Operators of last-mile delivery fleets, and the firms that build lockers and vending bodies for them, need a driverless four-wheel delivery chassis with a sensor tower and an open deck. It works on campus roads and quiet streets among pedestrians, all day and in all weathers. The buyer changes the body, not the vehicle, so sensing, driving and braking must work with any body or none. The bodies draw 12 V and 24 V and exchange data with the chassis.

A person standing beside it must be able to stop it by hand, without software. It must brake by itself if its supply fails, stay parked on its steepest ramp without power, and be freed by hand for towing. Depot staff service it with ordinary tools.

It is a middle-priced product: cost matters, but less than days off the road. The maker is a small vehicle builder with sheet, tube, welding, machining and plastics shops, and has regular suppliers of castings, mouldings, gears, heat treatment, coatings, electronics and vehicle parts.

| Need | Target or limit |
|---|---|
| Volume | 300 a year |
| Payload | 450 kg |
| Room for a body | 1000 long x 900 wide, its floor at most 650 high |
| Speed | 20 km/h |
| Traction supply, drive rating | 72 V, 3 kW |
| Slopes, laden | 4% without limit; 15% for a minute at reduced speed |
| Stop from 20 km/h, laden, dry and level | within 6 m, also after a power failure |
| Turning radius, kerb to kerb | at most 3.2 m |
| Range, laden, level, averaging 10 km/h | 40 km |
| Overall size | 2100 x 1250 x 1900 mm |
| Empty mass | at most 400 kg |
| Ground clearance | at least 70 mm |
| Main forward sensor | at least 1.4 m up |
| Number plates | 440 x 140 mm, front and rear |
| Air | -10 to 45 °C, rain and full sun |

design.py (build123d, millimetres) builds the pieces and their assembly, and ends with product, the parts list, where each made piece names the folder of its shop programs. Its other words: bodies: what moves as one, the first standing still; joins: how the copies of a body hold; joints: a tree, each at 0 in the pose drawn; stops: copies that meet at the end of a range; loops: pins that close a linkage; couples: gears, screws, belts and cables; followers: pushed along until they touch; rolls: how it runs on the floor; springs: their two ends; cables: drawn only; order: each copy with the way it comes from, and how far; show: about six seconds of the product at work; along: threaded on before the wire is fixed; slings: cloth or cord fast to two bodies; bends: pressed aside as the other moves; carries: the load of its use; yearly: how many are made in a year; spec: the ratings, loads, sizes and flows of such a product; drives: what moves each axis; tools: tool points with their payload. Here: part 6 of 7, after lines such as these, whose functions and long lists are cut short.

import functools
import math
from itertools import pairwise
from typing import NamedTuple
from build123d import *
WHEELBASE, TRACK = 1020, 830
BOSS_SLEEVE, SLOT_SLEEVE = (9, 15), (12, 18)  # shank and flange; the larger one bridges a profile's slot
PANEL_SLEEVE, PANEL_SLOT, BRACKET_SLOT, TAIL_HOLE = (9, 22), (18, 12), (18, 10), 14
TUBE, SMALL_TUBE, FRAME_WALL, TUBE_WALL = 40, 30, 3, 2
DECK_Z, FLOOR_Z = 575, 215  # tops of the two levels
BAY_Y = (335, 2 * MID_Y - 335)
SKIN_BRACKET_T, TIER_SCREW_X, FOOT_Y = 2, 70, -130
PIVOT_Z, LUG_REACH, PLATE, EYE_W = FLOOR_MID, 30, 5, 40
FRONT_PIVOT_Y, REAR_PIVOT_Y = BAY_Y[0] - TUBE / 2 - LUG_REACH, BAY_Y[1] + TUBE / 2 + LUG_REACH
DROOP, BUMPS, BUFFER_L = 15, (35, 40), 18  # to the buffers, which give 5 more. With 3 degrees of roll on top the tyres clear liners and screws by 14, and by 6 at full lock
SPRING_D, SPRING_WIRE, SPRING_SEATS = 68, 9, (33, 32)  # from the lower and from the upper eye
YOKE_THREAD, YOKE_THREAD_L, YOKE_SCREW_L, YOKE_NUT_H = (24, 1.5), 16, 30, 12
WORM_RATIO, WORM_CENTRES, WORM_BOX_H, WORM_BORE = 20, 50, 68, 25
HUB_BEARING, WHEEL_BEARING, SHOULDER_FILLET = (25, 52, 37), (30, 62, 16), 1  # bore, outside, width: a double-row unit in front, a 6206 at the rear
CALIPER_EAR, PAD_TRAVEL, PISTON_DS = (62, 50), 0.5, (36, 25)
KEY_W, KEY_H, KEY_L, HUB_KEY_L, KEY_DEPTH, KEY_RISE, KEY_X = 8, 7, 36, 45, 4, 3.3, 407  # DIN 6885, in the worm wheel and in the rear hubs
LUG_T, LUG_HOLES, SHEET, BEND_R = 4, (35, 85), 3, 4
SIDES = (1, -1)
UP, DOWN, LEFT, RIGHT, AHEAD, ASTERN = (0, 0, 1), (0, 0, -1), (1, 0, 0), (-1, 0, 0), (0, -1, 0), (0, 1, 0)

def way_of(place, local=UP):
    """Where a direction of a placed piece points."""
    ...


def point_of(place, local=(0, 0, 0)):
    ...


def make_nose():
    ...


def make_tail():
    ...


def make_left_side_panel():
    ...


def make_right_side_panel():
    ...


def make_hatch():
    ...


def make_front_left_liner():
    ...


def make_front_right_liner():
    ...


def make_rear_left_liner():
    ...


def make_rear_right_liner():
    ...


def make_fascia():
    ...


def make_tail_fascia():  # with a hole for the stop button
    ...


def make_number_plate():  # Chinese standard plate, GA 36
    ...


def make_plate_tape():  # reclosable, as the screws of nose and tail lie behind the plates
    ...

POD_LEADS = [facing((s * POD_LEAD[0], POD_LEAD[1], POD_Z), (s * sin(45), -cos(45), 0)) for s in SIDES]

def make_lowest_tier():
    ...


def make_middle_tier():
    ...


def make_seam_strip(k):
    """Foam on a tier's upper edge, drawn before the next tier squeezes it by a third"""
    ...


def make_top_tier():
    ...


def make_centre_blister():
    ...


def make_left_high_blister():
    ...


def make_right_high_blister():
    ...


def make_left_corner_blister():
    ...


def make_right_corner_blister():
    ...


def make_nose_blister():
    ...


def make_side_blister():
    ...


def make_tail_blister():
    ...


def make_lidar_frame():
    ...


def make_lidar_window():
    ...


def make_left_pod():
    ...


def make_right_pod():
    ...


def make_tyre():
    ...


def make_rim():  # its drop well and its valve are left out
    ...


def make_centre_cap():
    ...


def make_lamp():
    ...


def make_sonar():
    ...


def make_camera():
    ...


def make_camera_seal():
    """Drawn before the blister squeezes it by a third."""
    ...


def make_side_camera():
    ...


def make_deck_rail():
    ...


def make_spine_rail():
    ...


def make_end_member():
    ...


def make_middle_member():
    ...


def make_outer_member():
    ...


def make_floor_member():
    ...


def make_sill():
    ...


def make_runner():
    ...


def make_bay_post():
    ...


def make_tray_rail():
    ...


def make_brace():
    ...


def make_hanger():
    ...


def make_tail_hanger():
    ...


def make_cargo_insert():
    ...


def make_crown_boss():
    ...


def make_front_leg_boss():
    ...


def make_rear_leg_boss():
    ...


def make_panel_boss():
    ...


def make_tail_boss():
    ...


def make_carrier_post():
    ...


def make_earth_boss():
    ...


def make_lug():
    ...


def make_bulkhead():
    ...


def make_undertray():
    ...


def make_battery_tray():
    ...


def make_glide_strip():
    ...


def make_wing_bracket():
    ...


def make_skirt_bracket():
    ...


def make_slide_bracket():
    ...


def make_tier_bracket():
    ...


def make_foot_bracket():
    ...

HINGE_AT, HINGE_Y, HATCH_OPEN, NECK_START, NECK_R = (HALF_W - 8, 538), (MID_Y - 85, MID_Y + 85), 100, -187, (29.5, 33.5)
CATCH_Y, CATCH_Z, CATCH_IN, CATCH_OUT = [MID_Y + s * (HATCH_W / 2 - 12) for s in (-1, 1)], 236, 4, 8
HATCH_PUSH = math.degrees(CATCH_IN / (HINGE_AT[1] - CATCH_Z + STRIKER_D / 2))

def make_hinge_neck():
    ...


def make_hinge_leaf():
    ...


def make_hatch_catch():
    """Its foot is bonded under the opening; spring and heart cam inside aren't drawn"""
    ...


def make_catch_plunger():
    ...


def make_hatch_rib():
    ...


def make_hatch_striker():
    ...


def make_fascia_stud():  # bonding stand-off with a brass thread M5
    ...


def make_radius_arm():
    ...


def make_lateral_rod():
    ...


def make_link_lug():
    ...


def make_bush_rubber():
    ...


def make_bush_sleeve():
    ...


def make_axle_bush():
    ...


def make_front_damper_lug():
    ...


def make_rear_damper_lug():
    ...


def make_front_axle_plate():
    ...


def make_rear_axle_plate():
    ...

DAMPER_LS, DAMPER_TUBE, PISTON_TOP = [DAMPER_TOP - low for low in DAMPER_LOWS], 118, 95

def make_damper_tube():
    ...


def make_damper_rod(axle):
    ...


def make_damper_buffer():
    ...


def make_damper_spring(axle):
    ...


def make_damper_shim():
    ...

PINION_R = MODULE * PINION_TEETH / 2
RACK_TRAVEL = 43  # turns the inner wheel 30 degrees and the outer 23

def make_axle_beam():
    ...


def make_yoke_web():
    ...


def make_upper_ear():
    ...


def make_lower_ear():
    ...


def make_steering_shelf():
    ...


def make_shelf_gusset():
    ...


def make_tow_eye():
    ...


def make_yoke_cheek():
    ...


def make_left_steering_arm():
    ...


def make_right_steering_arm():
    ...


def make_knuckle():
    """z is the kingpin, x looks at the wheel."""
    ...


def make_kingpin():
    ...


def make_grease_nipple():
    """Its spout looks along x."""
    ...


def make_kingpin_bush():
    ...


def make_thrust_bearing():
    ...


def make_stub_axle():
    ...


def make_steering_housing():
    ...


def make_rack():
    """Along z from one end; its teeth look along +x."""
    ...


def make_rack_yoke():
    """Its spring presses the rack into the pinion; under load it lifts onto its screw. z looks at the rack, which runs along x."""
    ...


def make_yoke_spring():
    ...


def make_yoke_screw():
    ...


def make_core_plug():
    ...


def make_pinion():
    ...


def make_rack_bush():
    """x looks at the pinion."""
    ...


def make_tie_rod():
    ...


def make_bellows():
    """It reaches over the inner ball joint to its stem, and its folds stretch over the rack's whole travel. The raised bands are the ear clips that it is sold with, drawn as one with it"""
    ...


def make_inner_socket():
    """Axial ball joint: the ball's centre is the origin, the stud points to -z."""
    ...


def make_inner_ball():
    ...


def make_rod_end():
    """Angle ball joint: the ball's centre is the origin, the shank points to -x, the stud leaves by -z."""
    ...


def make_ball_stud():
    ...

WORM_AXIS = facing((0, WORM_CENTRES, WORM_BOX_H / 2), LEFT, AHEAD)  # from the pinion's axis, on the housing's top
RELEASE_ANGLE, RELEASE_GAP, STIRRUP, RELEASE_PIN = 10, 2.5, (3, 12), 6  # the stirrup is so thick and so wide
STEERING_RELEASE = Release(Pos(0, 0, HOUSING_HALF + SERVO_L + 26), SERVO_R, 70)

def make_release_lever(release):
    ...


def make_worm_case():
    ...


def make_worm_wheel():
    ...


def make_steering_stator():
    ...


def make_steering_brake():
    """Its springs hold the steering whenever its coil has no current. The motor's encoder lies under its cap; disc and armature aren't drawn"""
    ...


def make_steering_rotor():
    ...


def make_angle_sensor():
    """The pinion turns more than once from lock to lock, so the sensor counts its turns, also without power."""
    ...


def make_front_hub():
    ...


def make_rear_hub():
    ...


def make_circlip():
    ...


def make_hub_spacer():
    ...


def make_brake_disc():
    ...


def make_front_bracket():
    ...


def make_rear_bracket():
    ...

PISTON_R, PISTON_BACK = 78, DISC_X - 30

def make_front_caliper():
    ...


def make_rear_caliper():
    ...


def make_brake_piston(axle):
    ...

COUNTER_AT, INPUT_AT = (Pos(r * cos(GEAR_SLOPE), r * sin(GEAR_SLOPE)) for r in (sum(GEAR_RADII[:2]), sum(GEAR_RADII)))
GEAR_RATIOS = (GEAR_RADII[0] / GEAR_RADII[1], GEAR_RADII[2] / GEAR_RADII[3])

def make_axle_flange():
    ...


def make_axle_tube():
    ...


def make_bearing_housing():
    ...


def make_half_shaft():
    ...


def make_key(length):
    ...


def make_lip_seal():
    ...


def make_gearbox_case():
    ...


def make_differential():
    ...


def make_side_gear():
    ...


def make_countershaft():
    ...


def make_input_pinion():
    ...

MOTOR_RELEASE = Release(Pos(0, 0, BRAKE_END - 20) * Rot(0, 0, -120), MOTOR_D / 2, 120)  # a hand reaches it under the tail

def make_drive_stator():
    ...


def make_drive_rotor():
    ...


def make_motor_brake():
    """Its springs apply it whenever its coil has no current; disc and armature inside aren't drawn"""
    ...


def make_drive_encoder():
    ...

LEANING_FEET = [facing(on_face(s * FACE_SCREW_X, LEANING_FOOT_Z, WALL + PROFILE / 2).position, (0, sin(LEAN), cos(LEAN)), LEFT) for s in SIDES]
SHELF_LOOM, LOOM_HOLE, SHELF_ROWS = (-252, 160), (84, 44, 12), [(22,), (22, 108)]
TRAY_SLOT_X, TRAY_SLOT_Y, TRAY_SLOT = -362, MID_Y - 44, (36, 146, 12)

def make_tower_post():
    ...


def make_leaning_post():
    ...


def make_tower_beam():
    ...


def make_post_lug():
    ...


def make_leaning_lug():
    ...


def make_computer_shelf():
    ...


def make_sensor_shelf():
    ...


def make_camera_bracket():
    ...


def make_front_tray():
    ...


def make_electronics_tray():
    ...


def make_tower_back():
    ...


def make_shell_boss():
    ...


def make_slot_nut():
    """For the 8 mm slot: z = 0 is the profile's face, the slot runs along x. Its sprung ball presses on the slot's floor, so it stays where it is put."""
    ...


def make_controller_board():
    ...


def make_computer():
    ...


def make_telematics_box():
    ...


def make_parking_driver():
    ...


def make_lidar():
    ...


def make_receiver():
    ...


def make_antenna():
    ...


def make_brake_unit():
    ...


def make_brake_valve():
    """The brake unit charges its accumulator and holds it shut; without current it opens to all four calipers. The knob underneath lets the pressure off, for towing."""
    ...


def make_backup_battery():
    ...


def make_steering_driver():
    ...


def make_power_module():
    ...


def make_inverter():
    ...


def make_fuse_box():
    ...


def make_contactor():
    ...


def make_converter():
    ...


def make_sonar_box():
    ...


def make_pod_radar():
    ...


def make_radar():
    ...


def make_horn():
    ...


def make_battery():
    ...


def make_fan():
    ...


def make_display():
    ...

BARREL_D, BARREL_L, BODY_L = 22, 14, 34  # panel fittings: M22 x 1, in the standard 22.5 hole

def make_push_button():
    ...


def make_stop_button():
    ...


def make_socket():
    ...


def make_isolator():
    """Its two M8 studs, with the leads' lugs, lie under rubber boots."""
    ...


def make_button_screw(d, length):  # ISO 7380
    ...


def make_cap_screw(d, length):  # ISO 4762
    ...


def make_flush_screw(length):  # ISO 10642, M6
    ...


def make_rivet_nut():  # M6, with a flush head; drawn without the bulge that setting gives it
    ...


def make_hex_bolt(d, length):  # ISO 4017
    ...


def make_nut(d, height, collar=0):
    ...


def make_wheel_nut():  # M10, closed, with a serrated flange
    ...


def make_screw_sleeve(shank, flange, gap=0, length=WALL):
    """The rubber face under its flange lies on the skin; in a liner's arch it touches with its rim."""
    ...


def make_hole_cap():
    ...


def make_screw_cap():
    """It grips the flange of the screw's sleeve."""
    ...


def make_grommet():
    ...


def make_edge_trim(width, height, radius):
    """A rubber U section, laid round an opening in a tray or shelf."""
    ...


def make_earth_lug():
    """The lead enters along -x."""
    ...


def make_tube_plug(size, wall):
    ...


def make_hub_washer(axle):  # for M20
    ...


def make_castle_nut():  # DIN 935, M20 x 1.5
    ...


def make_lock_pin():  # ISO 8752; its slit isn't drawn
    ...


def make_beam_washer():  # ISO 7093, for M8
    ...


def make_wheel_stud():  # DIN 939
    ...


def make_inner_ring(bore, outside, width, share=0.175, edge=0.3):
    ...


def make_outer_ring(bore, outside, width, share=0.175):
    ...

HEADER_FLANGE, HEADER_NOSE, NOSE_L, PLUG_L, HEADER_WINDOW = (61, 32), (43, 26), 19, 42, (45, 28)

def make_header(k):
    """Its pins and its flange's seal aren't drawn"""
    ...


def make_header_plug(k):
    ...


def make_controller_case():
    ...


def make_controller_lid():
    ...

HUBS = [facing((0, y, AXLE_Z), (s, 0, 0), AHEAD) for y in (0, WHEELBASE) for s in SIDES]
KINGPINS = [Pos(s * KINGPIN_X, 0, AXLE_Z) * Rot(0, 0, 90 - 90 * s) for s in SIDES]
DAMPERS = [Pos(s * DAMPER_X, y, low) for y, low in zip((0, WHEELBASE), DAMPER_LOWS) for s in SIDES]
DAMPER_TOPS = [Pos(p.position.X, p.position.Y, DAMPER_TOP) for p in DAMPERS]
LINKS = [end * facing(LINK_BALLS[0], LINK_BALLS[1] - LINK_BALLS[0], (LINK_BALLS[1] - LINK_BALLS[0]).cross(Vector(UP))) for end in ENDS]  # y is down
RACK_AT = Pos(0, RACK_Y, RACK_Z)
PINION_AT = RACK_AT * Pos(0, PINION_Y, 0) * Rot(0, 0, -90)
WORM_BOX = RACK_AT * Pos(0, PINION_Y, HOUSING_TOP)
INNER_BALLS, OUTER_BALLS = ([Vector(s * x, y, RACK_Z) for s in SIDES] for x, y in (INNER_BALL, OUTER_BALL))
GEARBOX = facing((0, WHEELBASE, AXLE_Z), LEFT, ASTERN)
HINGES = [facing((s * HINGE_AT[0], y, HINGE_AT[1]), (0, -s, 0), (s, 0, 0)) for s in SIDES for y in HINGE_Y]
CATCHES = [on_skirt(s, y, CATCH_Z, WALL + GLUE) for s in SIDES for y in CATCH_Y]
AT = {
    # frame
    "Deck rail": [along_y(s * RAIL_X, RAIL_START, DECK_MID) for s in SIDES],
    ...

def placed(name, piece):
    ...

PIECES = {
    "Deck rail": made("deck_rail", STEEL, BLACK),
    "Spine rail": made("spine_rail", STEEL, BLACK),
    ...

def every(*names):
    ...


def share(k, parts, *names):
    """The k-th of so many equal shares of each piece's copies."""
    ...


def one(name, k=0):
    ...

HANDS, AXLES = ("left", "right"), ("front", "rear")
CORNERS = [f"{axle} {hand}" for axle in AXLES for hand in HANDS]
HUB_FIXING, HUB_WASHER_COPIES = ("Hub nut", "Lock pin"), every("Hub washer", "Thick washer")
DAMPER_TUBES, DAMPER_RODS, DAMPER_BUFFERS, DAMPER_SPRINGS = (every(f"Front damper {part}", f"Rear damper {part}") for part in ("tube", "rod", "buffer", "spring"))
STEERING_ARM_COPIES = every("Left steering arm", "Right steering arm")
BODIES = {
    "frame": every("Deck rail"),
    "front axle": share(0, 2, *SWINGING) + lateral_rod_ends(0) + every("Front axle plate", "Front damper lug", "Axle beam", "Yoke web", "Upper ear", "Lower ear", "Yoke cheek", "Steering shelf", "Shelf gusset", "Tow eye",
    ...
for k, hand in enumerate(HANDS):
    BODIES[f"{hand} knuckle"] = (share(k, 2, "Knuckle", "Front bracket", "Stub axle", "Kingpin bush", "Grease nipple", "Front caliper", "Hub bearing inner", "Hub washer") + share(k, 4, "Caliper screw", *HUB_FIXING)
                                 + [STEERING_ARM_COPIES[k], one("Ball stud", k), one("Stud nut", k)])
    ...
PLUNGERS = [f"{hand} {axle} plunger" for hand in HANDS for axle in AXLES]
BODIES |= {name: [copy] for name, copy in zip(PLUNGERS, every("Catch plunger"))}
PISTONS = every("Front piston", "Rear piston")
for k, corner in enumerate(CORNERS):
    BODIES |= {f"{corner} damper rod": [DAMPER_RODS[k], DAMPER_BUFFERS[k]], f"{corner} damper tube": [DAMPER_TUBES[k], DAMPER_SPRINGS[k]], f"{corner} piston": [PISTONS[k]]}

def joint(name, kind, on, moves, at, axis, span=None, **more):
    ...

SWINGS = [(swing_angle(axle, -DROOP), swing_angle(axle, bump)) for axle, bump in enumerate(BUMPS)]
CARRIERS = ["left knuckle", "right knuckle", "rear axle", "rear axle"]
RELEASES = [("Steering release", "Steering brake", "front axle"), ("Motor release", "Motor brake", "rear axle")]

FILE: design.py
JOINTS = [
    *(joint(f"{axle} swing", "hinge", "frame", f"{axle} axle", (0, y, PIVOT_Z), LEFT, sorted(span)) for axle, y, span in zip(AXLES, (FRONT_PIVOT_Y, REAR_PIVOT_Y), SWINGS)),
    joint("steering", "slide", "front axle", "rack", point_of(RACK_AT), LEFT, [-RACK_TRAVEL, RACK_TRAVEL]),
    joint("pinion", "hinge", "front axle", "pinion", point_of(PINION_AT), UP),
    joint("steering rotor", "hinge", "front axle", "steering rotor", point_of(WORM_BOX * WORM_AXIS), LEFT),
    *(joint(f"{hand} kingpin", "hinge", "front axle", f"{hand} knuckle", point_of(p), UP) for hand, p in zip(HANDS, KINGPINS)),
    *(joint(f"{hand} tie rod", "hinge", "rack", f"{hand} tie rod", p, UP) for hand, p in zip(HANDS, INNER_BALLS)),
    *(joint(f"{corner} wheel", "hinge", on, f"{corner} wheel", point_of(hub, (0, 0, TRACK / 2)), LEFT) for corner, on, hub in zip(CORNERS, CARRIERS, HUBS)),
    *(joint(name, "hinge", "rear axle", name, point_of(GEARBOX * at), LEFT) for name, at in (("differential", Location()), ("countershaft", COUNTER_AT), ("drive rotor", INPUT_AT))),
    *(joint(f"{corner} brake", "slide", on, f"{corner} piston", point_of(hub, (PISTON_R, 0, PISTON_BACK)), way_of(hub), [0, PAD_TRAVEL]) for corner, on, hub in zip(CORNERS, CARRIERS, HUBS)),
    *(joint(f"{corner} damper eye", "hinge", "frame", f"{corner} damper rod", point_of(p), LEFT) for corner, p in zip(CORNERS, DAMPER_TOPS)),
    *(joint(f"{corner} damper", "slide", f"{corner} damper rod", f"{corner} damper tube", point_of(p, (0, 0, DAMPER_TUBE)), UP, [-DROOP, BUMPS[k // 2]]) for k, (corner, p) in enumerate(zip(CORNERS, DAMPERS))),
    *(joint(f"{hand} hatch", "hinge", "frame", f"{hand} hatch", point_of(HINGES[2 * k]), way_of(HINGES[2 * k]), [-HATCH_PUSH, HATCH_OPEN], holds_by=[one("Hinge neck", 2 * k), one("Hinge leaf", 2 * k)]) for k, hand in enumerate(HANDS)),
    *(joint(name, "slide", "frame", name, point_of(p), way_of(p), [-CATCH_OUT, CATCH_IN]) for name, p in zip(PLUNGERS, CATCHES)),
    *(joint(lever.lower(), "hinge", on, lever.lower(), point_of(AT[lever][0]), way_of(AT[lever][0], RIGHT), [0, RELEASE_ANGLE], holds_by=[one(lever), one(brake)]) for lever, brake, on in RELEASES),
]
STOPS = [
    *({"joint": f"{axle} swing", "at": angle, "between": [stop[2 * k], DAMPER_TUBES[2 * k]]} for k, axle in enumerate(AXLES) for angle, stop in zip(SWINGS[k], (DAMPER_RODS, DAMPER_BUFFERS))),
    *({"joint": "steering", "at": -s * RACK_TRAVEL, "between": [one("Inner socket", k), one("Rack bush", k)]} for k, s in enumerate(SIDES)),
    *({"joint": lever.lower(), "at": angle, "between": [one(lever), one(brake)]} for lever, brake, _ in RELEASES for angle in (0, RELEASE_ANGLE)),
    *({"joint": f"{hand} hatch", "at": angle, "between": [one(a, 2 * k), one(b, 2 * k)]} for k, hand in enumerate(HANDS) for angle, a, b in ((-HATCH_PUSH, "Hatch striker", "Hatch catch"), (HATCH_OPEN, "Hinge neck", "Hinge leaf"))),
]
FOLLOWERS = [{"joint": name, "between": [one("Catch plunger", k), one("Hatch striker", k)], "toward": -1} for k, name in enumerate(PLUNGERS)]
LOOPS = [
    *({"between": [f"{hand} tie rod", f"{hand} knuckle"], "at": list(p), "axis": UP} for hand, p in zip(HANDS, OUTER_BALLS)),
    *({"between": [f"{corner} damper tube", f"{AXLES[k // 2]} axle"], "at": point_of(DAMPERS[k]), "axis": LEFT} for k, corner in enumerate(CORNERS)),
]
COUPLES = [
    {"follows": "pinion", "drive": "steering", "ratio": math.degrees(1 / PINION_R), "between": ["Pinion-1", "Rack-1"]},
    {"follows": "steering rotor", "drive": "pinion", "ratio": WORM_RATIO, "between": ["Steering rotor-1", "Worm wheel-1"], "unit": True},
    {"follows": "differential", "drive": "rear left wheel", "ratio": 1, "between": ["Differential-1", "Side gear-1"], "unit": True},
    {"follows": "rear right wheel", "drive": "differential", "ratio": 1, "between": ["Side gear-2", "Differential-1"], "unit": True},
    {"follows": "countershaft", "drive": "differential", "ratio": -GEAR_RATIOS[0], "between": ["Countershaft-1", "Differential-1"], "unit": True},
    {"follows": "drive rotor", "drive": "countershaft", "ratio": -GEAR_RATIOS[1], "between": ["Input pinion-1", "Countershaft-1"], "unit": True},
]
# Steering: 1.85 N m rated and 4.5 peak, x 20 x 0.7, on a radius of 13.5. Its brake holds 5900 N at the rack, where one braked wheel at lock pulls 2100.
BRAKE_FORCES = [round(pressure * math.pi * d ** 2 / 4, -2) for pressure, d in zip((5, 2.5), PISTON_DS)]
DRIVES = [
    {"joint": "rear left wheel", "by": ["Drive stator-1", "Drive rotor-1"], "rated": 114, "peak": 400, "speed": 1430, "brake": True},
    {"joint": "steering", "by": ["Steering stator-1", "Steering rotor-1"], "rated": 1900, "peak": 4600, "speed": 168, "brake": True},
    *({"joint": f"{corner} brake", "by": [caliper_copy, PISTONS[k]], "rated": BRAKE_FORCES[k // 2], "peak": BRAKE_FORCES[k // 2], "speed": 3}
      for k, (corner, caliper_copy) in enumerate(zip(CORNERS, every("Front caliper", "Rear caliper")))),
]


# ================================================================ Joins
def joined(how, *pairs):
    """Each pair is two lists of copies; the shorter one's copies each take an equal share of the longer's."""
    return [[copy, few[k * len(few) // len(many)], how] for many, few in pairs for k, copy in enumerate(many)]


def picked(name, *numbers):
    return [one(name, k) for k in numbers]


SIDE_SCREW_TIERS = 2 * every("Lowest tier", "Middle tier", "Top tier")
# Screws without a lock nut have a nylon locking patch, and the axle flanges are bedded in sealant; neither is drawn
# The arms' lugs and axle plates are welded round a gauge 0.3 wider than what goes between them, and are drawn as their bolts pull them in
JOINS = joined(  # MIG fillets
    "weld",
    *((every(name), [end]) for name in ("Deck rail", "Spine rail") for end in every("End member")),
    *((every("Middle member"), [rail]) for rail in every("Spine rail")),
    *((every("Outer member")[k::2], [one(rail, k)]) for k in range(2) for rail in ("Spine rail", "Deck rail")),
    *((every("Sill", "Runner"), [member]) for member in every("Floor member")),
    (every("Bay post"), every("Floor member")),
    (every("Bay post"), picked("Spine rail", 0, 1) + picked("Deck rail", 0, 1) + picked("Spine rail", 1, 0) + picked("Deck rail", 1, 0)),
    (every("Bay post"), every("Tray rail")),
    (every("Brace"), picked("Bay post", 0, 1, 4, 5)),
    (every("Brace"), picked("Spine rail", 0, 1, 1, 0)),
    (every("Hanger"), every("End member")),
    (every("Hanger"), every("Bulkhead")),
    (every("Bulkhead"), every("End member")),
    (every("Tail hanger"), picked("End member", 1)),
    (every("Tail boss"), every("Tail hanger")),
    (every("Carrier post"), every("Bulkhead")),
    (every("Cargo insert")[:8], every("Deck rail")),
    (every("Cargo insert")[8:], every("Sill")),
    (every("Crown boss")[::2], picked("Outer member", 0, 1, 6, 7)),
    (every("Crown boss")[1::2], picked("Deck rail", 0, 1, 0, 1)),
    (every("Front leg boss", "Rear leg boss"), picked("Bay post", 2, 3, 7, 6)),
    (every("Panel boss"), every("Deck rail")),
    (every("Lug")[:8], picked("Outer member", 0, 1, 6, 7)),
    (every("Lug")[8:], every("Floor member")),
    (every("Link lug"), ["Floor member-1", "Axle beam-1", "Floor member-2", "Axle tube-2"]),
    (picked("Link lug", 1, 3), ["Front axle plate-2", "Rear axle plate-3"]),
    (every("Earth boss"), picked("Spine rail", 0)),
    (every("Sill"), every("Battery tray")),
    (every("Post lug"), every("Deck rail")),
    (every("Leaning lug"), picked("End member", 0)),
    (every("Front axle plate", "Front damper lug", "Yoke web", "Yoke cheek", "Steering shelf", "Shelf gusset", "Tow eye"), every("Axle beam")),
    (every("Shelf gusset"), every("Steering shelf")),
    *((every(name), every("Yoke web")) for name in ("Upper ear", "Lower ear", "Yoke cheek")),
    *((every("Yoke cheek"), every(name)) for name in ("Upper ear", "Lower ear")),
    *((copies, every("Knuckle")) for copies in (STEERING_ARM_COPIES, every("Front bracket"))),
    (every("Stub axle"), every("Front bracket")),
    *((every(name), every("Axle tube")) for name in ("Rear axle plate", "Rear damper lug", "Axle flange", "Bearing housing")),
) + joined(
    "press",
    *((every(name), every("Radius arm")) for name in ("Bush rubber", "Axle bush")),
    (every("Kingpin bush"), every("Knuckle")),
    (every("Rack bush", "Lower bearing outer", "Core plug"), every("Steering housing")),
    (every("Upper bearing inner", "Pinion key"), every("Pinion")),
    (every("Hub bearing outer"), every("Front hub")),
    (every("Lock pin"), every("Stub axle", "Half shaft")),
    *((every(name), every("Half shaft")) for name in ("Wheel bearing inner", "Hub key")),
    *((every(name), every("Bearing housing")) for name in ("Wheel bearing outer", "Lip seal")),
    (every("Tyre"), every("Rim")),  # its air holds the beads on their seats
    (every("Bellows"), every("Inner ball")),  # under its ear clip; the other clip holds it on the rack's bush
    (every("Tube plug"), every("End member", "Floor member", "Tray rail")),
    (every("Hanger plug"), every("Hanger")),
    (every("Screw cap"), every("Face sleeve")),
) + joined(
    "snap",
    (every("Centre cap"), every("Rim")),
    (every("Circlip"), every("Front hub")),
    (every("Lamp plug", "Signal plug"), every("Lamp header", "Signal header")),
) + joined(
    "solder",
    (every("Lamp header", "Signal header"), every("Controller board")),
) + joined(
    "crimp",
    *zip((every("Rivet nut")[a:b] for a, b in pairwise((0, 6, 10, 14, 16, 18, 22, 24, 26))), (every(name) for name in ("Floor member", "Tray rail", "Spine rail", "Deck rail", "Deck rail", "Sill", "Tray rail", "Deck rail"))),
    (every("Rivet nut")[26:], picked("End member", 0)),
) + joined(
    "rests",
    (every("Glide strip"), every("Battery tray")),
) + joined(  # methacrylate adhesive; sensors, side cameras and display sit in a sealant that can be cut out, and strips, tapes and hole caps stick by themselves
    "glue",
    *((every(name), SIDE_SCREW_TIERS) for name in ("Shell boss", "Hole cap")),
    (every("Centre blister", "Left high blister", "Right high blister", "Left corner blister", "Right corner blister", "Lidar frame"), every("Top tier")),
    (every("Camera seal"), every("Camera")),
    (every("Lower seam strip", "Upper seam strip"), every("Lowest tier", "Middle tier")),
    (every("Lidar window"), every("Lidar frame")),
    (every("Left pod", "Right pod", "Tier bracket", "Foot bracket"), every("Lowest tier")),
    (every("Pod radar"), every("Left pod", "Right pod")),
    (every("Display"), every("Middle tier")),
    (every("Sonar")[:4] + every("Nose blister") + every("Wing bracket") + picked("Plate tape", 0, 1), every("Nose")),
    (every("Sonar")[4:8] + every("Tail blister") + picked("Plate tape", 2, 3), every("Tail")),
    *((copies, every("Left side panel", "Right side panel")) for copies in (every("Sonar")[8:12], every("Side blister"), every("Slide bracket"), every("Skirt bracket"), every("Hinge leaf"), every("Hatch catch"))),
    *((copies, every("Fascia", "Tail fascia")) for copies in (every("Sonar")[12:], every("Fascia stud"))),
    *((every(name), every("Hatch")) for name in ("Hinge neck", "Hatch rib", "Hatch striker")),
    (every("Side camera"), every("Nose blister", "Side blister", "Tail blister")),
    (every("Plate tape"), every("Number plate")),  # the tape's two halves pull apart, and are drawn as one
)


# ================================================================ Order of assembly
def put(copies, way=UP, travel=60, **more):
    return [{"put": [copies] if isinstance(copies, str) else list(copies), "from": list(way), "travel": travel, **more}]


def fit(copies, travel=30, local=UP):
    """Copies that each come along a direction of their own; those that come the same way go in one step."""
    steps = {}
    for copy in every(copies) if isinstance(copies, str) else copies:
        name, number = copy.rsplit("-", 1)
        steps.setdefault(tuple(round(v, 4) + 0.0 for v in way_of(AT[name][int(number) - 1], local)), []).append(copy)
    return [step for way, group in steps.items() for step in put(group, way, travel)]


def fit_each(copies, travel):
    """One after the other, where they lie in among other pieces."""
    return [step for copy in (every(copies) if isinstance(copies, str) else copies) for step in fit([copy], travel)]


def module(name, steps, way, travel, **more):
    """Built aside, then put in as one."""
    return [{"group": name, "steps": steps}, *put(f"@{name}", way, travel, **more)]


def outward(k):
    return (SIDES[k % 2], 0, 0)


def frame_steps():
    sides = lambda name, travel: [step for k in range(2) for step in put(share(k, 2, name), outward(k), travel)]
    return [
        *put(every("Spine rail")), *put(every("Middle member")), *put(every("Outer member")), *put(every("Deck rail")), *put(every("End member")),
        *put(every("Bay post"), DOWN), *put(every("Floor member"), DOWN), *put(every("Sill", "Runner"), DOWN), *sides("Panel boss", 30),
        *put(share(0, 2, "Brace"), AHEAD, 80), *put(share(1, 2, "Brace"), ASTERN, 80), *put("Battery tray-1", RIGHT, 950), *put(every("Cargo insert"), UP, 50), *put(every("Tray rail"), RIGHT, 950), *fit("Earth boss"),
        *put(every("Lug")[:8], DOWN), *fit(every("Lug")[8:], 40, ASTERN), *put(every("Link lug")[::2]),
        *fit("Crown boss"), *fit("Front leg boss"), *fit("Rear leg boss"), *put(every("Hanger", "Tail hanger"), DOWN), *fit("Tail boss"),
        *put(every("Post lug", "Leaning lug")), *fit("Bulkhead", 100), *fit("Carrier post"), *fit(every("Rivet nut")[:24], 20), *fit(every("Rivet nut")[24:], 20), *fit("Tube plug"), *fit("Hanger plug"), *fit("Grommet", 10),
    ]


def arm_steps(k):
    pressed = way_of(AT["Radius arm"][k])
    return module(f"{CORNERS[k]} arm", [*put(one("Radius arm", k)), *put([one("Bush rubber", k), one("Bush sleeve", k)], pressed, 45), *put(share(k, 4, "Axle bush"), pressed, 45)], DOWN, 90)


def shim_steps(k):
    """Laid on its lug's face ahead of the eye."""
    return put(one("Damper shim", k), AHEAD, 0, path=[[0, -25, 0], [5 * SIDES[k % 2], 0, 0], [0, -20, 0]])


def suspension_steps(axle):
    ks = (2 * axle, 2 * axle + 1)
    return [
        *(step for k in ks for step in arm_steps(k)), *(step for k in ks for step in put([DAMPER_TUBES[k], DAMPER_RODS[k], DAMPER_BUFFERS[k], DAMPER_SPRINGS[k]])),
        *(step for k in ks for step in shim_steps(k) + fit(share(k, 4, "Axle bolt")[::-1], 72)), *fit(share(axle, 2, "Axle nut")),
    ]


def rod_end_steps(name, k, jam_nut, along):
    """A ball joint with its jam nut, screwed into a rod's end."""
    return module(name, [*put([one("Rod end", k), one("Ball stud", k)]), *put(one("Jam nut", jam_nut), tuple(-v for v in along), 30)], along, 25)


def lateral_rod_steps(axle):
    ends = [step for n, way in enumerate((DOWN, UP)) for step in rod_end_steps(f"{AXLES[axle]} lateral rod end {n + 1}", 2 + 2 * axle + n, 4 + 2 * axle + n, way_of(LINKS[axle], way))]
    return [*module(f"{AXLES[axle]} lateral rod", [*put(one("Lateral rod", axle)), *ends], DOWN, 120), *fit(share(1 + axle, 3, "Stud nut"), 18)]


def hub_steps(k, hub, inside=()):
    """The hub with its disc and studs, its nut, and the caliper."""
    out, back = outward(k), outward(k + 1)
    steps = [*put(hub), *inside, *put(one("Brake disc", k), back, 20), *fit(share(k, 4, "Disc screw"), 20), *fit(share(k, 4, "Wheel stud"), 20)]
    return [
        *module(f"{CORNERS[k]} hub", steps, out, 100), *put(HUB_WASHER_COPIES[k], out, 40), *put(one("Hub nut", k), out, 35), *fit([one("Lock pin", k)], 30),
        *put([every("Front caliper", "Rear caliper")[k], PISTONS[k]], AHEAD, 70),
        *(step for copy, s in zip(share(k, 4, "Caliper screw"), SIDES) for step in put(copy, back, 0, path=[[18 * back[0], 0, 0], [60 * v for v in way_of(HUBS[k], (0, s, 0))]])),
    ]


def knuckle_steps(k):
    out, back = outward(k), outward(k + 1)
    steps = [
        *put(one("Knuckle", k)), *put(STEERING_ARM_COPIES[k], ASTERN), *put(one("Front bracket", k), out), *put(one("Stub axle", k), out), *fit(share(k, 2, "Kingpin bush")), *fit([one("Grease nipple", k)], 10), *put(one("Thrust bearing", k)),
        *hub_steps(k, one("Front hub", k), [*put(share(k, 2, "Hub bearing inner", "Hub bearing outer"), back, 60), *put(one("Circlip", k), back, 20)]),
    ]
    return [*module(f"{HANDS[k]} knuckle", steps, out, 80), *put(one("Kingpin", k), UP, 135), *fit([one("Kingpin nut", k)])]


def tie_rod_steps(k):
    out = outward(k)
    return [
        *put(share(k, 2, "Inner socket", "Inner ball"), out, 20), *put(one("Bellows", k), out, 160), *put(one("Jam nut", 2 * k), out, 30), *put(one("Tie rod", k), out, 25),
        *rod_end_steps(f"{HANDS[k]} rod end", k, 2 * k + 1, out),
    ]


def steering_steps():
    return [
        *put("Steering housing-1"), *put(every("Lower bearing inner", "Lower bearing outer"), UP, 70), *put("Core plug-1", DOWN, 15), *fit("Rack bush"), *put("Rack-1", LEFT, 200),
        *module("pinion", [*put("Pinion-1"), *put(every("Upper bearing inner", "Upper bearing outer"), UP, 85), *fit("Pinion key", 10)], UP, 75),
        *put("Rack yoke-1", AHEAD, 45), *put("Yoke spring-1", AHEAD, 35), *fit("Yoke screw", 20), *fit("Yoke nut", 20),
        *put(every("Worm case", "Worm wheel", "Steering stator", "Steering rotor", "Steering brake", "Steering release", "Angle sensor"), UP, 70), *fit("Worm screw", 85), *tie_rod_steps(0), *tie_rod_steps(1),
    ]


def yoke_steps(k):
    out = outward(k)
    return [*put(share(k, 2, "Front axle plate"), out, 130), *put(one("Yoke web", k), out), *put(share(k, 2, "Upper ear", "Lower ear"), out), *put(share(k, 2, "Front damper lug")), *put(share(k, 2, "Yoke cheek"), out, 130)]


def front_axle_steps():
    return [
        *put("Axle beam-1"), *yoke_steps(0), *yoke_steps(1), *put("Steering shelf-1", ASTERN), *put(every("Shelf gusset", "Tow eye"), DOWN), *put("Link lug-2", DOWN),
        *knuckle_steps(0), *knuckle_steps(1), *suspension_steps(0),
        *module("steering gear", steering_steps(), UP, 80), *fit("Housing screw", 21), *fit(every("Stud nut")[:2], 20),
    ]


def axle_half_steps(k):
    out, back = outward(k), outward(k + 1)
    tube = [
        *put(one("Axle tube", k)), *put(share(k, 2, "Rear axle plate"), out, 170), *put(share(k, 2, "Rear damper lug"), out, 110), *put(one("Axle flange", k), back), *put(one("Bearing housing", k), out),
        *(put("Link lug-4", DOWN) if k else []), *put(one("Lip seal", k), out, 30),
    ]
    half_shaft = [*put(one("Half shaft", k)), *put(share(k, 2, "Wheel bearing inner", "Wheel bearing outer"), out, 130)]
    return [
        *module(f"{HANDS[k]} axle tube", tube, out, 40), *fit_each(share(k, 2, "Flange screw"), 31), *module(f"{HANDS[k]} half shaft", half_shaft, out, 360),
        *put(one("Rear bracket", k), out, 120), *fit(share(k, 2, "Retainer screw"), 20), *put(one("Hub spacer", k), out, 120), *fit([one("Hub key", k)], 10), *hub_steps(2 + k, one("Rear hub", k)),
    ]


def rear_axle_steps():
    return [
        *put(every("Gearbox case", "Differential", "Side gear", "Countershaft", "Input pinion")), *put(every("Drive stator", "Drive rotor", "Motor brake", "Motor release", "Drive encoder"), LEFT, 40), *fit("Motor screw", 22),
        *axle_half_steps(0), *axle_half_steps(1), *suspension_steps(1),
    ]


def pivot_bolt_steps():
    """Those of the arms come up from below, those of the dampers down between the spine rails; each goes in outward."""
    ways = lambda k: ([[-72 * SIDES[k % 2], 0, 0], [0, 0, -200]], [[-150 * SIDES[k % 2], 0, 0], [0, 100 if k > 1 else -100, 0], [0, 0, 200]])
    return [step for k in range(4) for n, path in enumerate(ways(k)) for step in (shim_steps(4 + k) if n else []) + put(one("Pivot bolt", 2 * k + n), outward(k + 1), 0, path=path)]


def electronics_steps():
    return [
        *put("Electronics tray-1"), *put("Tray trim-1", in_place="threaded"), *put(every("Inverter", "Fuse box", "Contactor", "Sonar box", "Converter 12 V", "Converter 24 V", "Controller case")), *fit("Unit screw"),
        *module("controller board", [*put("Controller board-1"), *put(every("Lamp header", "Signal header"))], UP, 0, path=[[0, NOSE_L + SHEET, 0], [0, 0, 60]]),
        *fit("Header screw", 12), *fit("Board screw"), *put("Controller lid-1"), *fit("Lid screw"),
        *put(every("Charge socket", "CAN port", "Power outlet"), RIGHT, 40), *fit(every("Panel nut")[:4], 35), *put("Isolator-1"), *fit("Isolator screw", 15),
    ]


def tower_steps():
    nuts = dict(zip(every("Slot nut"), AT["Slot nut"]))
    leaning = [copy for copy, place in nuts.items() if place.position.Y < 0]
    return [
        *put(every("Tower post")), *put([copy for copy in nuts if copy not in leaning], UP, 1100), *put(every("Leaning post"), way_of(LEANING_FEET[0])), *put(leaning, way_of(LEANING_FEET[0]), 1100), *fit("Lug screw", 15),
        *(step for k, n in ((0, 0), (2, 1)) for step in module(f"tower beam {k + 1}", [*put(one("Tower beam", k)), *put(share(n, 2, "Beam nut"), LEFT, 700)], ASTERN, 60)), *put("Tower beam-2", ASTERN), *fit("Beam washer"), *fit("Beam screw", 52),
        *module("computer shelf", [*put("Computer shelf-1"), *put("Loom trim-1", in_place="threaded"), *put(every("Computer", "Telematics box")), *fit("Parking driver"), *fit("Computer screw")], UP, 0, path=[[0, 15, 50], [0, 600, 0]]),
        *module("sensor shelf", [*put("Sensor shelf-1"), *put("Loom trim-2", in_place="threaded"), *put(every("Lidar", "Receiver", "Antenna")), *fit("Sensor screw")], UP, 0, path=[[0, 35, 135], [0, 400, 0]]),
        *put(every("Camera bracket"), ASTERN), *fit("Shelf screw", 15), *put(every("Camera"), AHEAD), *fit("Camera screw", 12), *fit("Camera seal", 12),
    ]


def tier_steps(k, name, inside=(), **way):
    bosses = [step for n in range(2) for step in put(share(n, 2, "Shell boss")[2 * k:2 * k + 2], outward(n + 1))]
    return [*module(name.lower(), [*put(one(name)), *bosses, *inside], AHEAD, 620, **way), *fit([copy for n in range(2) for copy in share(n, 2, "Flush screw")[2 * k:2 * k + 2]], 35)]

def side_steps(k):
    out, back = outward(k), outward(k + 1)
    steps = [
        *put(every("Left side panel", "Right side panel")[k]), *put([one("Slide bracket", k), one("Skirt bracket", k)], back), *(step for n in range(2) for step in put([one("Hinge leaf", 2 * k + n), one("Hinge neck", 2 * k + n)], back)),
        *module(f"{HANDS[k]} hatch", [*put(one("Hatch", k)), *put(one("Hatch rib", k), back), *fit(share(k, 2, "Hatch striker"))], out, 40),
        *(step for n in range(2) for step in fit([one("Hatch catch", 2 * k + n), one("Catch plunger", 2 * k + n)])),
    ]
    return module(f"{HANDS[k]} side", steps, out, 100)


def skin_steps():
    stop = [*fit(["Stop button-4"], 40), *fit(every("Panel nut")[11:], 40)]
    fascia = lambda k: module(f"{AXLES[k]} fascia", [*put(every("Fascia", "Tail fascia")[k]), *fit(share(k, 2, "Fascia stud"), 40, DOWN), *(stop if k else [])], (AHEAD, ASTERN)[k], 80)
    return [
        *fit("Fail-safe valve"), *fit("Radar"), *fit("Horn"), *fascia(0), *fascia(1), *fit("Headlamp", 120), *fit("Tail lamp", 120), *fit("Bulkhead screw", 15), *side_steps(0), *side_steps(1),
        *module("nose", [*put("Nose-1"), *put("Wing bracket-1", RIGHT), *put("Wing bracket-2", LEFT)], AHEAD, 420), *put("Tail-1", ASTERN, 420),
        *fit(every("Skin sleeve", "Panel sleeve", "Bracket sleeve"), 8), *fit("Skin screw", 15), *fit("Bracket screw", 18),
        *fit("Plate tape"), *fit("Number plate"), *fit("Sonar"), *fit(every("Nose blister", "Side blister", "Tail blister")), *fit("Side camera"),
        *put(every("Front left liner", "Rear left liner"), LEFT, 230), *put(every("Front right liner", "Rear right liner"), RIGHT, 230), *fit_each("Liner sleeve", 8), *fit_each("Liner screw", 15),
    ]


def tower_skin_steps():
    pod = lambda k: module(f"{HANDS[k]} pod", [*put(every("Left pod", "Right pod")[k]), *fit([one("Pod radar", k)], 110, DOWN)], way_of(POD_LEADS[k]), 80)
    top = [
        *module("lidar frame", [*put("Lidar frame-1"), *put("Lidar window-1", ASTERN, 50)], AHEAD, 60), *put(every("Centre blister", "Left high blister", "Right high blister", "Left corner blister", "Right corner blister"), AHEAD),
        *fit(every("Start button", "Call button"), 40), *fit(every("Panel nut")[4:8], 40),
    ]
    lowest = [*pod(0), *pod(1), *put("Tier bracket-1", ASTERN), *put("Foot bracket-1", RIGHT), *put("Foot bracket-2", LEFT), *put("Lower seam strip-1")]
    middle = [*put("Upper seam strip-1"), *fit("Display", 40), *fit(every("Stop button")[:3], 40), *fit(every("Panel nut")[8:11], 40)]
    back = [*put("Tower back-1"), *fit("Fan"), *fit("Fan screw")]
    return [
        *tier_steps(0, "Lowest tier", lowest, path=[[0, -3, 8], [0, -620, 0]]), *fit("Foot sleeve", 8), *fit("Foot screw", 18),
        *tier_steps(1, "Middle tier", middle), *fit("Face sleeve", 8), *fit("Face screw", 15), *tier_steps(2, "Top tier", top),
        *fit("Hole cap", 8), *fit("Screw cap", 8), *module("tower back", back, ASTERN, 60), *fit("Back sleeve", 8), *fit("Back screw", 15),
    ]


def order():
    wheel = lambda k: module(f"{CORNERS[k]} wheel", [*put(one("Rim", k)), *put(one("Tyre", k), outward(k), 140, in_place="opened")], outward(k), 200)  # levered over the flange
    return [
        *frame_steps(), *module("front axle", front_axle_steps(), DOWN, 450), *module("rear axle", rear_axle_steps(), DOWN, 450), *pivot_bolt_steps(), *fit("Pivot nut"), *lateral_rod_steps(0), *lateral_rod_steps(1),
        *put("Undertray-1", DOWN), *fit("Undertray screw"), *module("electronics", electronics_steps(), RIGHT, 950), *fit("Tray screw", 18),
        *put(every("Lamp plug", "Signal plug"), AHEAD, 0, path=[[0, -NOSE_L, 0], [0, 0, 42], [0, 40, 0], [0, 0, 120]]),
        *fit_each("Earth lug", 10), *fit("Earth screw", 15), *put(every("Glide strip"), UP, 0, path=[[0, 0, 10], [-950, 0, 0]]), *put("Battery-1", RIGHT, 950),
        *(step for k in range(2) for step in put(share(k, 2, "Battery bolt"), UP, 0, path=[[0, 0, 45], [100 * SIDES[k], 0, 0]])), *fit("Out-stop screw", 62),
        *module("front tray", [*put("Front tray-1"), *put(every("Brake unit", "Backup battery", "Steering driver", "Power module")), *fit("Front unit screw")], UP, 100), *fit("Front tray screw", 18),
        *tower_steps(), *skin_steps(), *tower_skin_steps(), *(step for k in range(4) for step in wheel(k)), *fit("Wheel nut", 40), *fit("Centre cap"),
    ]


if __name__ == "__main__":
    assembly = Compound(children=[
        *placed("Deck rail", make_deck_rail()),  # Deck rail
        *placed("Spine rail", make_spine_rail()),  # Spine rail
        *placed("End member", make_end_member()),  # End member
        *placed("Middle member", make_middle_member()),  # Middle member
        *placed("Outer member", make_outer_member()),  # Outer member
        *placed("Floor member", make_floor_member()),  # Floor member
        *placed("Sill", make_sill()),  # Sill
        *placed("Runner", make_runner()),  # Runner
        *placed("Bay post", make_bay_post()),  # Bay post
        *placed("Tray rail", make_tray_rail()),  # Tray rail
        *placed("Brace", make_brace()),  # Brace
        *placed("Hanger", make_hanger()),  # Hanger
        *placed("Tail hanger", make_tail_hanger()),  # Tail hanger
        *placed("Cargo insert", make_cargo_insert()),  # Cargo insert
        *placed("Crown boss", make_crown_boss()),  # Crown boss
        *placed("Front leg boss", make_front_leg_boss()),  # Front leg boss
        *placed("Rear leg boss", make_rear_leg_boss()),  # Rear leg boss
        *placed("Panel boss", make_panel_boss()),  # Panel boss
        *placed("Tail boss", make_tail_boss()),  # Tail boss
        *placed("Carrier post", make_carrier_post()),  # Carrier post
        *placed("Earth boss", make_earth_boss()),  # Earth boss
        *placed("Lug", make_lug()),  # Lug
        *placed("Link lug", make_link_lug()),  # Link lug
        *placed("Bulkhead", make_bulkhead()),  # Bulkhead
        *placed("Post lug", make_post_lug()),  # Post lug
        *placed("Leaning lug", make_leaning_lug()),  # Leaning lug
        *placed("Tube plug", make_tube_plug(TUBE, FRAME_WALL)),  # Tube plug
        *placed("Hanger plug", make_tube_plug(SMALL_TUBE, TUBE_WALL)),  # Hanger plug
        *placed("Undertray", make_undertray()),  # Undertray
        *placed("Rivet nut", make_rivet_nut()),  # Rivet nut
        *placed("Undertray screw", make_button_screw(6, 16)),  # Undertray screw
        *placed("Radius arm", make_radius_arm()),  # Radius arm
        *placed("Bush rubber", make_bush_rubber()),  # Bush rubber
        *placed("Bush sleeve", make_bush_sleeve()),  # Bush sleeve
        *placed("Axle bush", make_axle_bush()),  # Axle bush
        *placed("Lateral rod", make_lateral_rod()),  # Lateral rod
        *placed("Front axle plate", make_front_axle_plate()),  # Front axle plate
        *placed("Rear axle plate", make_rear_axle_plate()),  # Rear axle plate
        *placed("Front damper lug", make_front_damper_lug()),  # Front damper lug
        *placed("Rear damper lug", make_rear_damper_lug()),  # Rear damper lug
        *placed("Axle bolt", make_hex_bolt(12, 70)),  # Axle bolt
        *placed("Axle nut", make_nut(12, 10.8, 3.6)),  # Axle nut
        *placed("Pivot bolt", make_hex_bolt(12, 70)),  # Pivot bolt
        *placed("Pivot nut", make_nut(12, 10.8, 3.6)),  # Pivot nut
        *placed("Damper shim", make_damper_shim()),  # Damper shim
        *placed("Front damper tube", make_damper_tube()),  # Front damper tube
        *placed("Front damper rod", make_damper_rod(0)),  # Front damper rod
        *placed("Front damper buffer", make_damper_buffer()),  # Front damper buffer
        *placed("Front damper spring", make_damper_spring(0)),  # Front damper spring
        *placed("Rear damper tube", make_damper_tube()),  # Rear damper tube
        *placed("Rear damper rod", make_damper_rod(1)),  # Rear damper rod
        *placed("Rear damper buffer", make_damper_buffer()),  # Rear damper buffer
        *placed("Rear damper spring", make_damper_spring(1)),  # Rear damper spring
        *placed("Axle beam", make_axle_beam()),  # Axle beam
        *placed("Yoke web", make_yoke_web()),  # Yoke web
        *placed("Upper ear", make_upper_ear()),  # Upper ear
        *placed("Lower ear", make_lower_ear()),  # Lower ear
        *placed("Yoke cheek", make_yoke_cheek()),  # Yoke cheek
        *placed("Steering shelf", make_steering_shelf()),  # Steering shelf
        *placed("Shelf gusset", make_shelf_gusset()),  # Shelf gusset
        *placed("Tow eye", make_tow_eye()),  # Tow eye
        *placed("Knuckle", make_knuckle()),  # Knuckle
        *placed("Left steering arm", make_left_steering_arm()),  # Left steering arm
        *placed("Right steering arm", make_right_steering_arm()),  # Right steering arm
        *placed("Front bracket", make_front_bracket()),  # Front bracket
        *placed("Stub axle", make_stub_axle()),  # Stub axle
        *placed("Kingpin", make_kingpin()),  # Kingpin
        *placed("Kingpin nut", make_nut(14, 12.8, 4.2)),  # Kingpin nut
        *placed("Kingpin bush", make_kingpin_bush()),  # Kingpin bush
        *placed("Thrust bearing", make_thrust_bearing()),  # Thrust bearing
        *placed("Grease nipple", make_grease_nipple()),  # Grease nipple
        *placed("Steering housing", make_steering_housing()),  # Steering housing
        *placed("Housing screw", make_cap_screw(8, 20)),  # Housing screw
        *placed("Core plug", make_core_plug()),  # Core plug
        *placed("Rack", make_rack()),  # Rack
        *placed("Rack bush", make_rack_bush()),  # Rack bush
        *placed("Rack yoke", make_rack_yoke()),  # Rack yoke
        *placed("Yoke spring", make_yoke_spring()),  # Yoke spring
        *placed("Yoke screw", make_yoke_screw()),  # Yoke screw
        *placed("Yoke nut", make_nut(YOKE_THREAD[0], YOKE_NUT_H)),  # Yoke nut
        *placed("Bellows", make_bellows()),  # Bellows
        *placed("Pinion", make_pinion()),  # Pinion
        *placed("Pinion key", make_key(KEY_L)),  # Pinion key
        *placed("Lower bearing inner", make_inner_ring(17, 40, 12, 0.16)),  # Lower bearing inner
        *placed("Lower bearing outer", make_outer_ring(17, 40, 12, 0.16)),  # Lower bearing outer
        *placed("Upper bearing inner", make_inner_ring(25, 47, 12, 0.16)),  # Upper bearing inner
        *placed("Upper bearing outer", make_outer_ring(25, 47, 12, 0.16)),  # Upper bearing outer
        *placed("Worm case", make_worm_case()),  # Worm case
        *placed("Worm wheel", make_worm_wheel()),  # Worm wheel
        *placed("Steering stator", make_steering_stator()),  # Steering stator
        *placed("Steering rotor", make_steering_rotor()),  # Steering rotor
        *placed("Steering brake", make_steering_brake()),  # Steering brake
        *placed("Steering release", make_release_lever(STEERING_RELEASE)),  # Steering release
        *placed("Angle sensor", make_angle_sensor()),  # Angle sensor
        *placed("Worm screw", make_cap_screw(6, 80)),  # Worm screw
        *placed("Inner socket", make_inner_socket()),  # Inner socket
        *placed("Inner ball", make_inner_ball()),  # Inner ball
        *placed("Tie rod", make_tie_rod()),  # Tie rod
        *placed("Jam nut", make_nut(12, 6)),  # Jam nut
        *placed("Rod end", make_rod_end()),  # Rod end
        *placed("Ball stud", make_ball_stud()),  # Ball stud
        *placed("Stud nut", make_nut(12, 10.8, 3.6)),  # Stud nut
        *placed("Gearbox case", make_gearbox_case()),  # Gearbox case
        *placed("Differential", make_differential()),  # Differential
        *placed("Side gear", make_side_gear()),  # Side gear
        *placed("Countershaft", make_countershaft()),  # Countershaft
        *placed("Input pinion", make_input_pinion()),  # Input pinion
        *placed("Drive stator", make_drive_stator()),  # Drive stator
        *placed("Drive rotor", make_drive_rotor()),  # Drive rotor
        *placed("Motor brake", make_motor_brake()),  # Motor brake
        *placed("Motor release", make_release_lever(MOTOR_RELEASE)),  # Motor release
        *placed("Drive encoder", make_drive_encoder()),  # Drive encoder
        *placed("Motor screw", make_cap_screw(8, 20)),  # Motor screw
        *placed("Axle flange", make_axle_flange()),  # Axle flange
        *placed("Flange screw", make_cap_screw(10, 30)),  # Flange screw
        *placed("Axle tube", make_axle_tube()),  # Axle tube
        *placed("Bearing housing", make_bearing_housing()),  # Bearing housing
        *placed("Lip seal", make_lip_seal()),  # Lip seal
        *placed("Half shaft", make_half_shaft()),  # Half shaft
        *placed("Rear bracket", make_rear_bracket()),  # Rear bracket
        *placed("Retainer screw", make_cap_screw(8, 16)),  # Retainer screw
        *placed("Hub spacer", make_hub_spacer()),  # Hub spacer
        *placed("Hub key", make_key(HUB_KEY_L)),  # Hub key
        *placed("Front hub", make_front_hub()),  # Front hub
        *placed("Rear hub", make_rear_hub()),  # Rear hub
        *placed("Wheel bearing inner", make_inner_ring(*WHEEL_BEARING, edge=SHOULDER_FILLET)),  # Wheel bearing inner
        *placed("Wheel bearing outer", make_outer_ring(*WHEEL_BEARING)),  # Wheel bearing outer
        *placed("Hub bearing inner", make_inner_ring(*HUB_BEARING, 0.25, SHOULDER_FILLET)),  # Hub bearing inner
        *placed("Hub bearing outer", make_outer_ring(*HUB_BEARING, 0.25)),  # Hub bearing outer
        *placed("Circlip", make_circlip()),  # Circlip
        *placed("Hub washer", make_hub_washer(0)),  # Hub washer
        *placed("Thick washer", make_hub_washer(1)),  # Thick washer
        *placed("Hub nut", make_castle_nut()),  # Hub nut
        *placed("Lock pin", make_lock_pin()),  # Lock pin
        *placed("Brake disc", make_brake_disc()),  # Brake disc
        *placed("Disc screw", make_button_screw(8, 16)),  # Disc screw
        *placed("Front caliper", make_front_caliper()),  # Front caliper
        *placed("Rear caliper", make_rear_caliper()),  # Rear caliper
        *placed("Front piston", make_brake_piston(0)),  # Front piston
        *placed("Rear piston", make_brake_piston(1)),  # Rear piston
        *placed("Caliper screw", make_cap_screw(8, 16)),  # Caliper screw
        *placed("Wheel stud", make_wheel_stud()),  # Wheel stud
        *placed("Wheel nut", make_wheel_nut()),  # Wheel nut
        *placed("Rim", make_rim()),  # Rim
        *placed("Tyre", make_tyre()),  # Tyre
        *placed("Centre cap", make_centre_cap()),  # Centre cap
        *placed("Battery tray", make_battery_tray()),  # Battery tray
        *placed("Glide strip", make_glide_strip()),  # Glide strip
        *placed("Battery", make_battery()),  # Battery
        *placed("Battery bolt", make_hex_bolt(10, 25)),  # Battery bolt
        *placed("Out-stop screw", make_hex_bolt(6, 60)),  # Out-stop screw
        *placed("Electronics tray", make_electronics_tray()),  # Electronics tray
        *placed("Tray screw", make_button_screw(6, 16)),  # Tray screw
        *placed("Inverter", make_inverter()),  # Inverter
        *placed("Fuse box", make_fuse_box()),  # Fuse box
        *placed("Contactor", make_contactor()),  # Contactor
        *placed("Sonar box", make_sonar_box()),  # Sonar box
        *placed("Converter 12 V", make_converter()),  # Converter 12 V
        *placed("Converter 24 V", make_converter()),  # Converter 24 V
        *placed("Unit screw", make_button_screw(5, 10)),  # Unit screw
        *placed("Controller case", make_controller_case()),  # Controller case
        *placed("Controller board", make_controller_board()),  # Controller board
        *placed("Board screw", make_button_screw(3, 8)),  # Board screw
        *placed("Lamp header", make_header(0)),  # Lamp header
        *placed("Signal header", make_header(1)),  # Signal header
        *placed("Header screw", make_button_screw(3, 8)),  # Header screw
        *placed("Lamp plug", make_header_plug(0)),  # Lamp plug
        *placed("Signal plug", make_header_plug(1)),  # Signal plug
        *placed("Controller lid", make_controller_lid()),  # Controller lid
        *placed("Lid screw", make_button_screw(4, 16)),  # Lid screw
        *placed("Tray trim", make_edge_trim(*TRAY_SLOT)),  # Tray trim
        *placed("Earth lug", make_earth_lug()),  # Earth lug
        *placed("Earth screw", make_button_screw(6, 12)),  # Earth screw
        *placed("Charge socket", make_socket()),  # Charge socket
        *placed("Isolator", make_isolator()),  # Isolator
        *placed("Isolator screw", make_button_screw(5, 10)),  # Isolator screw
        *placed("CAN port", make_socket()),  # CAN port
        *placed("Power outlet", make_socket()),  # Power outlet
        *placed("Panel nut", make_nut(BARREL_D, 4)),  # Panel nut
        *placed("Front tray", make_front_tray()),  # Front tray
        *placed("Front tray screw", make_button_screw(6, 16)),  # Front tray screw
        *placed("Brake unit", make_brake_unit()),  # Brake unit
        *placed("Backup battery", make_backup_battery()),  # Backup battery
        *placed("Steering driver", make_steering_driver()),  # Steering driver
        *placed("Power module", make_power_module()),  # Power module
        *placed("Front unit screw", make_button_screw(5, 10)),  # Front unit screw
        *placed("Tower post", make_tower_post()),  # Tower post
        *placed("Leaning post", make_leaning_post()),  # Leaning post
        *placed("Tower beam", make_tower_beam()),  # Tower beam
        *placed("Beam washer", make_beam_washer()),  # Beam washer
        *placed("Beam screw", make_button_screw(8, 50)),  # Beam screw
        *placed("Slot nut", make_slot_nut()),  # Slot nut
        *placed("Beam nut", make_slot_nut()),  # Beam nut
        *placed("Lug screw", make_button_screw(6, 12)),  # Lug screw
        *placed("Computer shelf", make_computer_shelf()),  # Computer shelf
        *placed("Sensor shelf", make_sensor_shelf()),  # Sensor shelf
        *placed("Camera bracket", make_camera_bracket()),  # Camera bracket
        *placed("Loom trim", make_edge_trim(*LOOM_HOLE)),  # Loom trim
        *placed("Shelf screw", make_button_screw(6, 10)),  # Shelf screw
        *placed("Computer", make_computer()),  # Computer
        *placed("Telematics box", make_telematics_box()),  # Telematics box
        *placed("Parking driver", make_parking_driver()),  # Parking driver
        *placed("Computer screw", make_button_screw(5, 10)),  # Computer screw
        *placed("Lidar", make_lidar()),  # Lidar
        *placed("Receiver", make_receiver()),  # Receiver
        *placed("Antenna", make_antenna()),  # Antenna
        *placed("Sensor screw", make_button_screw(5, 10)),  # Sensor screw
        *placed("Lowest tier", make_lowest_tier()),  # Lowest tier
        *placed("Middle tier", make_middle_tier()),  # Middle tier
        *placed("Top tier", make_top_tier()),  # Top tier
        *placed("Tier bracket", make_tier_bracket()),  # Tier bracket
        *placed("Foot bracket", make_foot_bracket()),  # Foot bracket
        *placed("Foot sleeve", make_screw_sleeve(*PANEL_SLEEVE, length=SKIN_BRACKET_T)),  # Foot sleeve
        *placed("Foot screw", make_button_screw(6, 16)),  # Foot screw
        *placed("Lower seam strip", make_seam_strip(0)),  # Lower seam strip
        *placed("Upper seam strip", make_seam_strip(1)),  # Upper seam strip
        *placed("Shell boss", make_shell_boss()),  # Shell boss
        *placed("Flush screw", make_flush_screw(30)),  # Flush screw
        *placed("Face sleeve", make_screw_sleeve(*SLOT_SLEEVE)),  # Face sleeve
        *placed("Face screw", make_button_screw(6, 12)),  # Face screw
        *placed("Hole cap", make_hole_cap()),  # Hole cap
        *placed("Screw cap", make_screw_cap()),  # Screw cap
        *placed("Tower back", make_tower_back()),  # Tower back
        *placed("Back sleeve", make_screw_sleeve(*SLOT_SLEEVE)),  # Back sleeve
        *placed("Back screw", make_button_screw(6, 12)),  # Back screw
        *placed("Fan", make_fan()),  # Fan
        *placed("Fan screw", make_button_screw(4, 12)),  # Fan screw
        *placed("Display", make_display()),  # Display
        *placed("Stop button", make_stop_button()),  # Stop button
        *placed("Start button", make_push_button()),  # Start button
        *placed("Call button", make_push_button()),  # Call button
        *placed("Centre blister", make_centre_blister()),  # Centre blister
        *placed("Left high blister", make_left_high_blister()),  # Left high blister
        *placed("Right high blister", make_right_high_blister()),  # Right high blister
        *placed("Left corner blister", make_left_corner_blister()),  # Left corner blister
        *placed("Right corner blister", make_right_corner_blister()),  # Right corner blister
        *placed("Camera", make_camera()),  # Camera
        *placed("Camera screw", make_button_screw(4, 10)),  # Camera screw
        *placed("Camera seal", make_camera_seal()),  # Camera seal
        *placed("Lidar frame", make_lidar_frame()),  # Lidar frame
        *placed("Lidar window", make_lidar_window()),  # Lidar window
        *placed("Left pod", make_left_pod()),  # Left pod
        *placed("Right pod", make_right_pod()),  # Right pod
        *placed("Pod radar", make_pod_radar()),  # Pod radar
        *placed("Nose", make_nose()),  # Nose
        *placed("Tail", make_tail()),  # Tail
        *placed("Left side panel", make_left_side_panel()),  # Left side panel
        *placed("Right side panel", make_right_side_panel()),  # Right side panel
        *placed("Hatch", make_hatch()),  # Hatch
        *placed("Hatch rib", make_hatch_rib()),  # Hatch rib
        *placed("Hinge leaf", make_hinge_leaf()),  # Hinge leaf
        *placed("Hinge neck", make_hinge_neck()),  # Hinge neck
        *placed("Hatch catch", make_hatch_catch()),  # Hatch catch
        *placed("Catch plunger", make_catch_plunger()),  # Catch plunger
        *placed("Hatch striker", make_hatch_striker()),  # Hatch striker
        *placed("Wing bracket", make_wing_bracket()),  # Wing bracket
        *placed("Slide bracket", make_slide_bracket()),  # Slide bracket
        *placed("Skirt bracket", make_skirt_bracket()),  # Skirt bracket
        *placed("Bracket sleeve", make_screw_sleeve(*PANEL_SLEEVE, length=SKIN_BRACKET_T)),  # Bracket sleeve
        *placed("Bracket screw", make_button_screw(6, 16)),  # Bracket screw
        *placed("Skin sleeve", make_screw_sleeve(*BOSS_SLEEVE)),  # Skin sleeve
        *placed("Panel sleeve", make_screw_sleeve(*PANEL_SLEEVE)),  # Panel sleeve
        *placed("Skin screw", make_button_screw(6, 12)),  # Skin screw
        *placed("Front left liner", make_front_left_liner()),  # Front left liner
        *placed("Front right liner", make_front_right_liner()),  # Front right liner
        *placed("Rear left liner", make_rear_left_liner()),  # Rear left liner
        *placed("Rear right liner", make_rear_right_liner()),  # Rear right liner
        *placed("Liner sleeve", make_screw_sleeve(*BOSS_SLEEVE, 0.1)),  # Liner sleeve
        *placed("Liner screw", make_button_screw(6, 12)),  # Liner screw
        *placed("Fascia", make_fascia()),  # Fascia
        *placed("Tail fascia", make_tail_fascia()),  # Tail fascia
        *placed("Fascia stud", make_fascia_stud()),  # Fascia stud
        *placed("Headlamp", make_lamp()),  # Headlamp
        *placed("Tail lamp", make_lamp()),  # Tail lamp
        *placed("Radar", make_radar()),  # Radar

        *placed("Horn", make_horn()),  # Horn
        *placed("Fail-safe valve", make_brake_valve()),  # Fail-safe valve
        *placed("Bulkhead screw", make_button_screw(5, 10)),  # Bulkhead screw
        *placed("Grommet", make_grommet()),  # Grommet
        *placed("Plate tape", make_plate_tape()),  # Plate tape
        *placed("Number plate", make_number_plate()),  # Number plate
        *placed("Sonar", make_sonar()),  # Sonar
        *placed("Nose blister", make_nose_blister()),  # Nose blister
        *placed("Side blister", make_side_blister()),  # Side blister
        *placed("Tail blister", make_tail_blister()),  # Tail blister
        *placed("Side camera", make_side_camera()),  # Side camera
    ])

product = {
    "name": "Drive-by-wire delivery chassis with sensor tower",
    "yearly": 300,
    "pieces": PIECES,
    "bodies": BODIES,
    "joins": JOINS,
    "joints": JOINTS,
    "stops": STOPS,
    "followers": FOLLOWERS,
    "loops": LOOPS,
    "couples": COUPLES,
    "drives": DRIVES,
    "tools": [{"on": "Middle member-3", "at": [0, BAY_Y[1], DECK_Z], "payload_kg": 450}],
    "rolls": {"along": AHEAD, "wheels": [[f"{corner} wheel", one("Tyre", k)] for k, corner in enumerate(CORNERS)], "driven_by": "rear left wheel"},
    "springs": [{"copy": DAMPER_SPRINGS[k], "from": [f"{corner} damper tube", point_of(DAMPERS[k], (0, 0, SPRING_SEATS[0]))], "to": [f"{corner} damper rod", point_of(DAMPER_TOPS[k], (0, 0, -SPRING_SEATS[1]))]} for k, corner in enumerate(CORNERS)],
    "slings": [[copy, "front axle", f"{hand} tie rod"] for copy, hand in zip(every("Bellows"), HANDS)],
    "bends": [[copy, "Rack-1"] for copy in every("Bellows")],  # a bellows curves as its tie rod swings
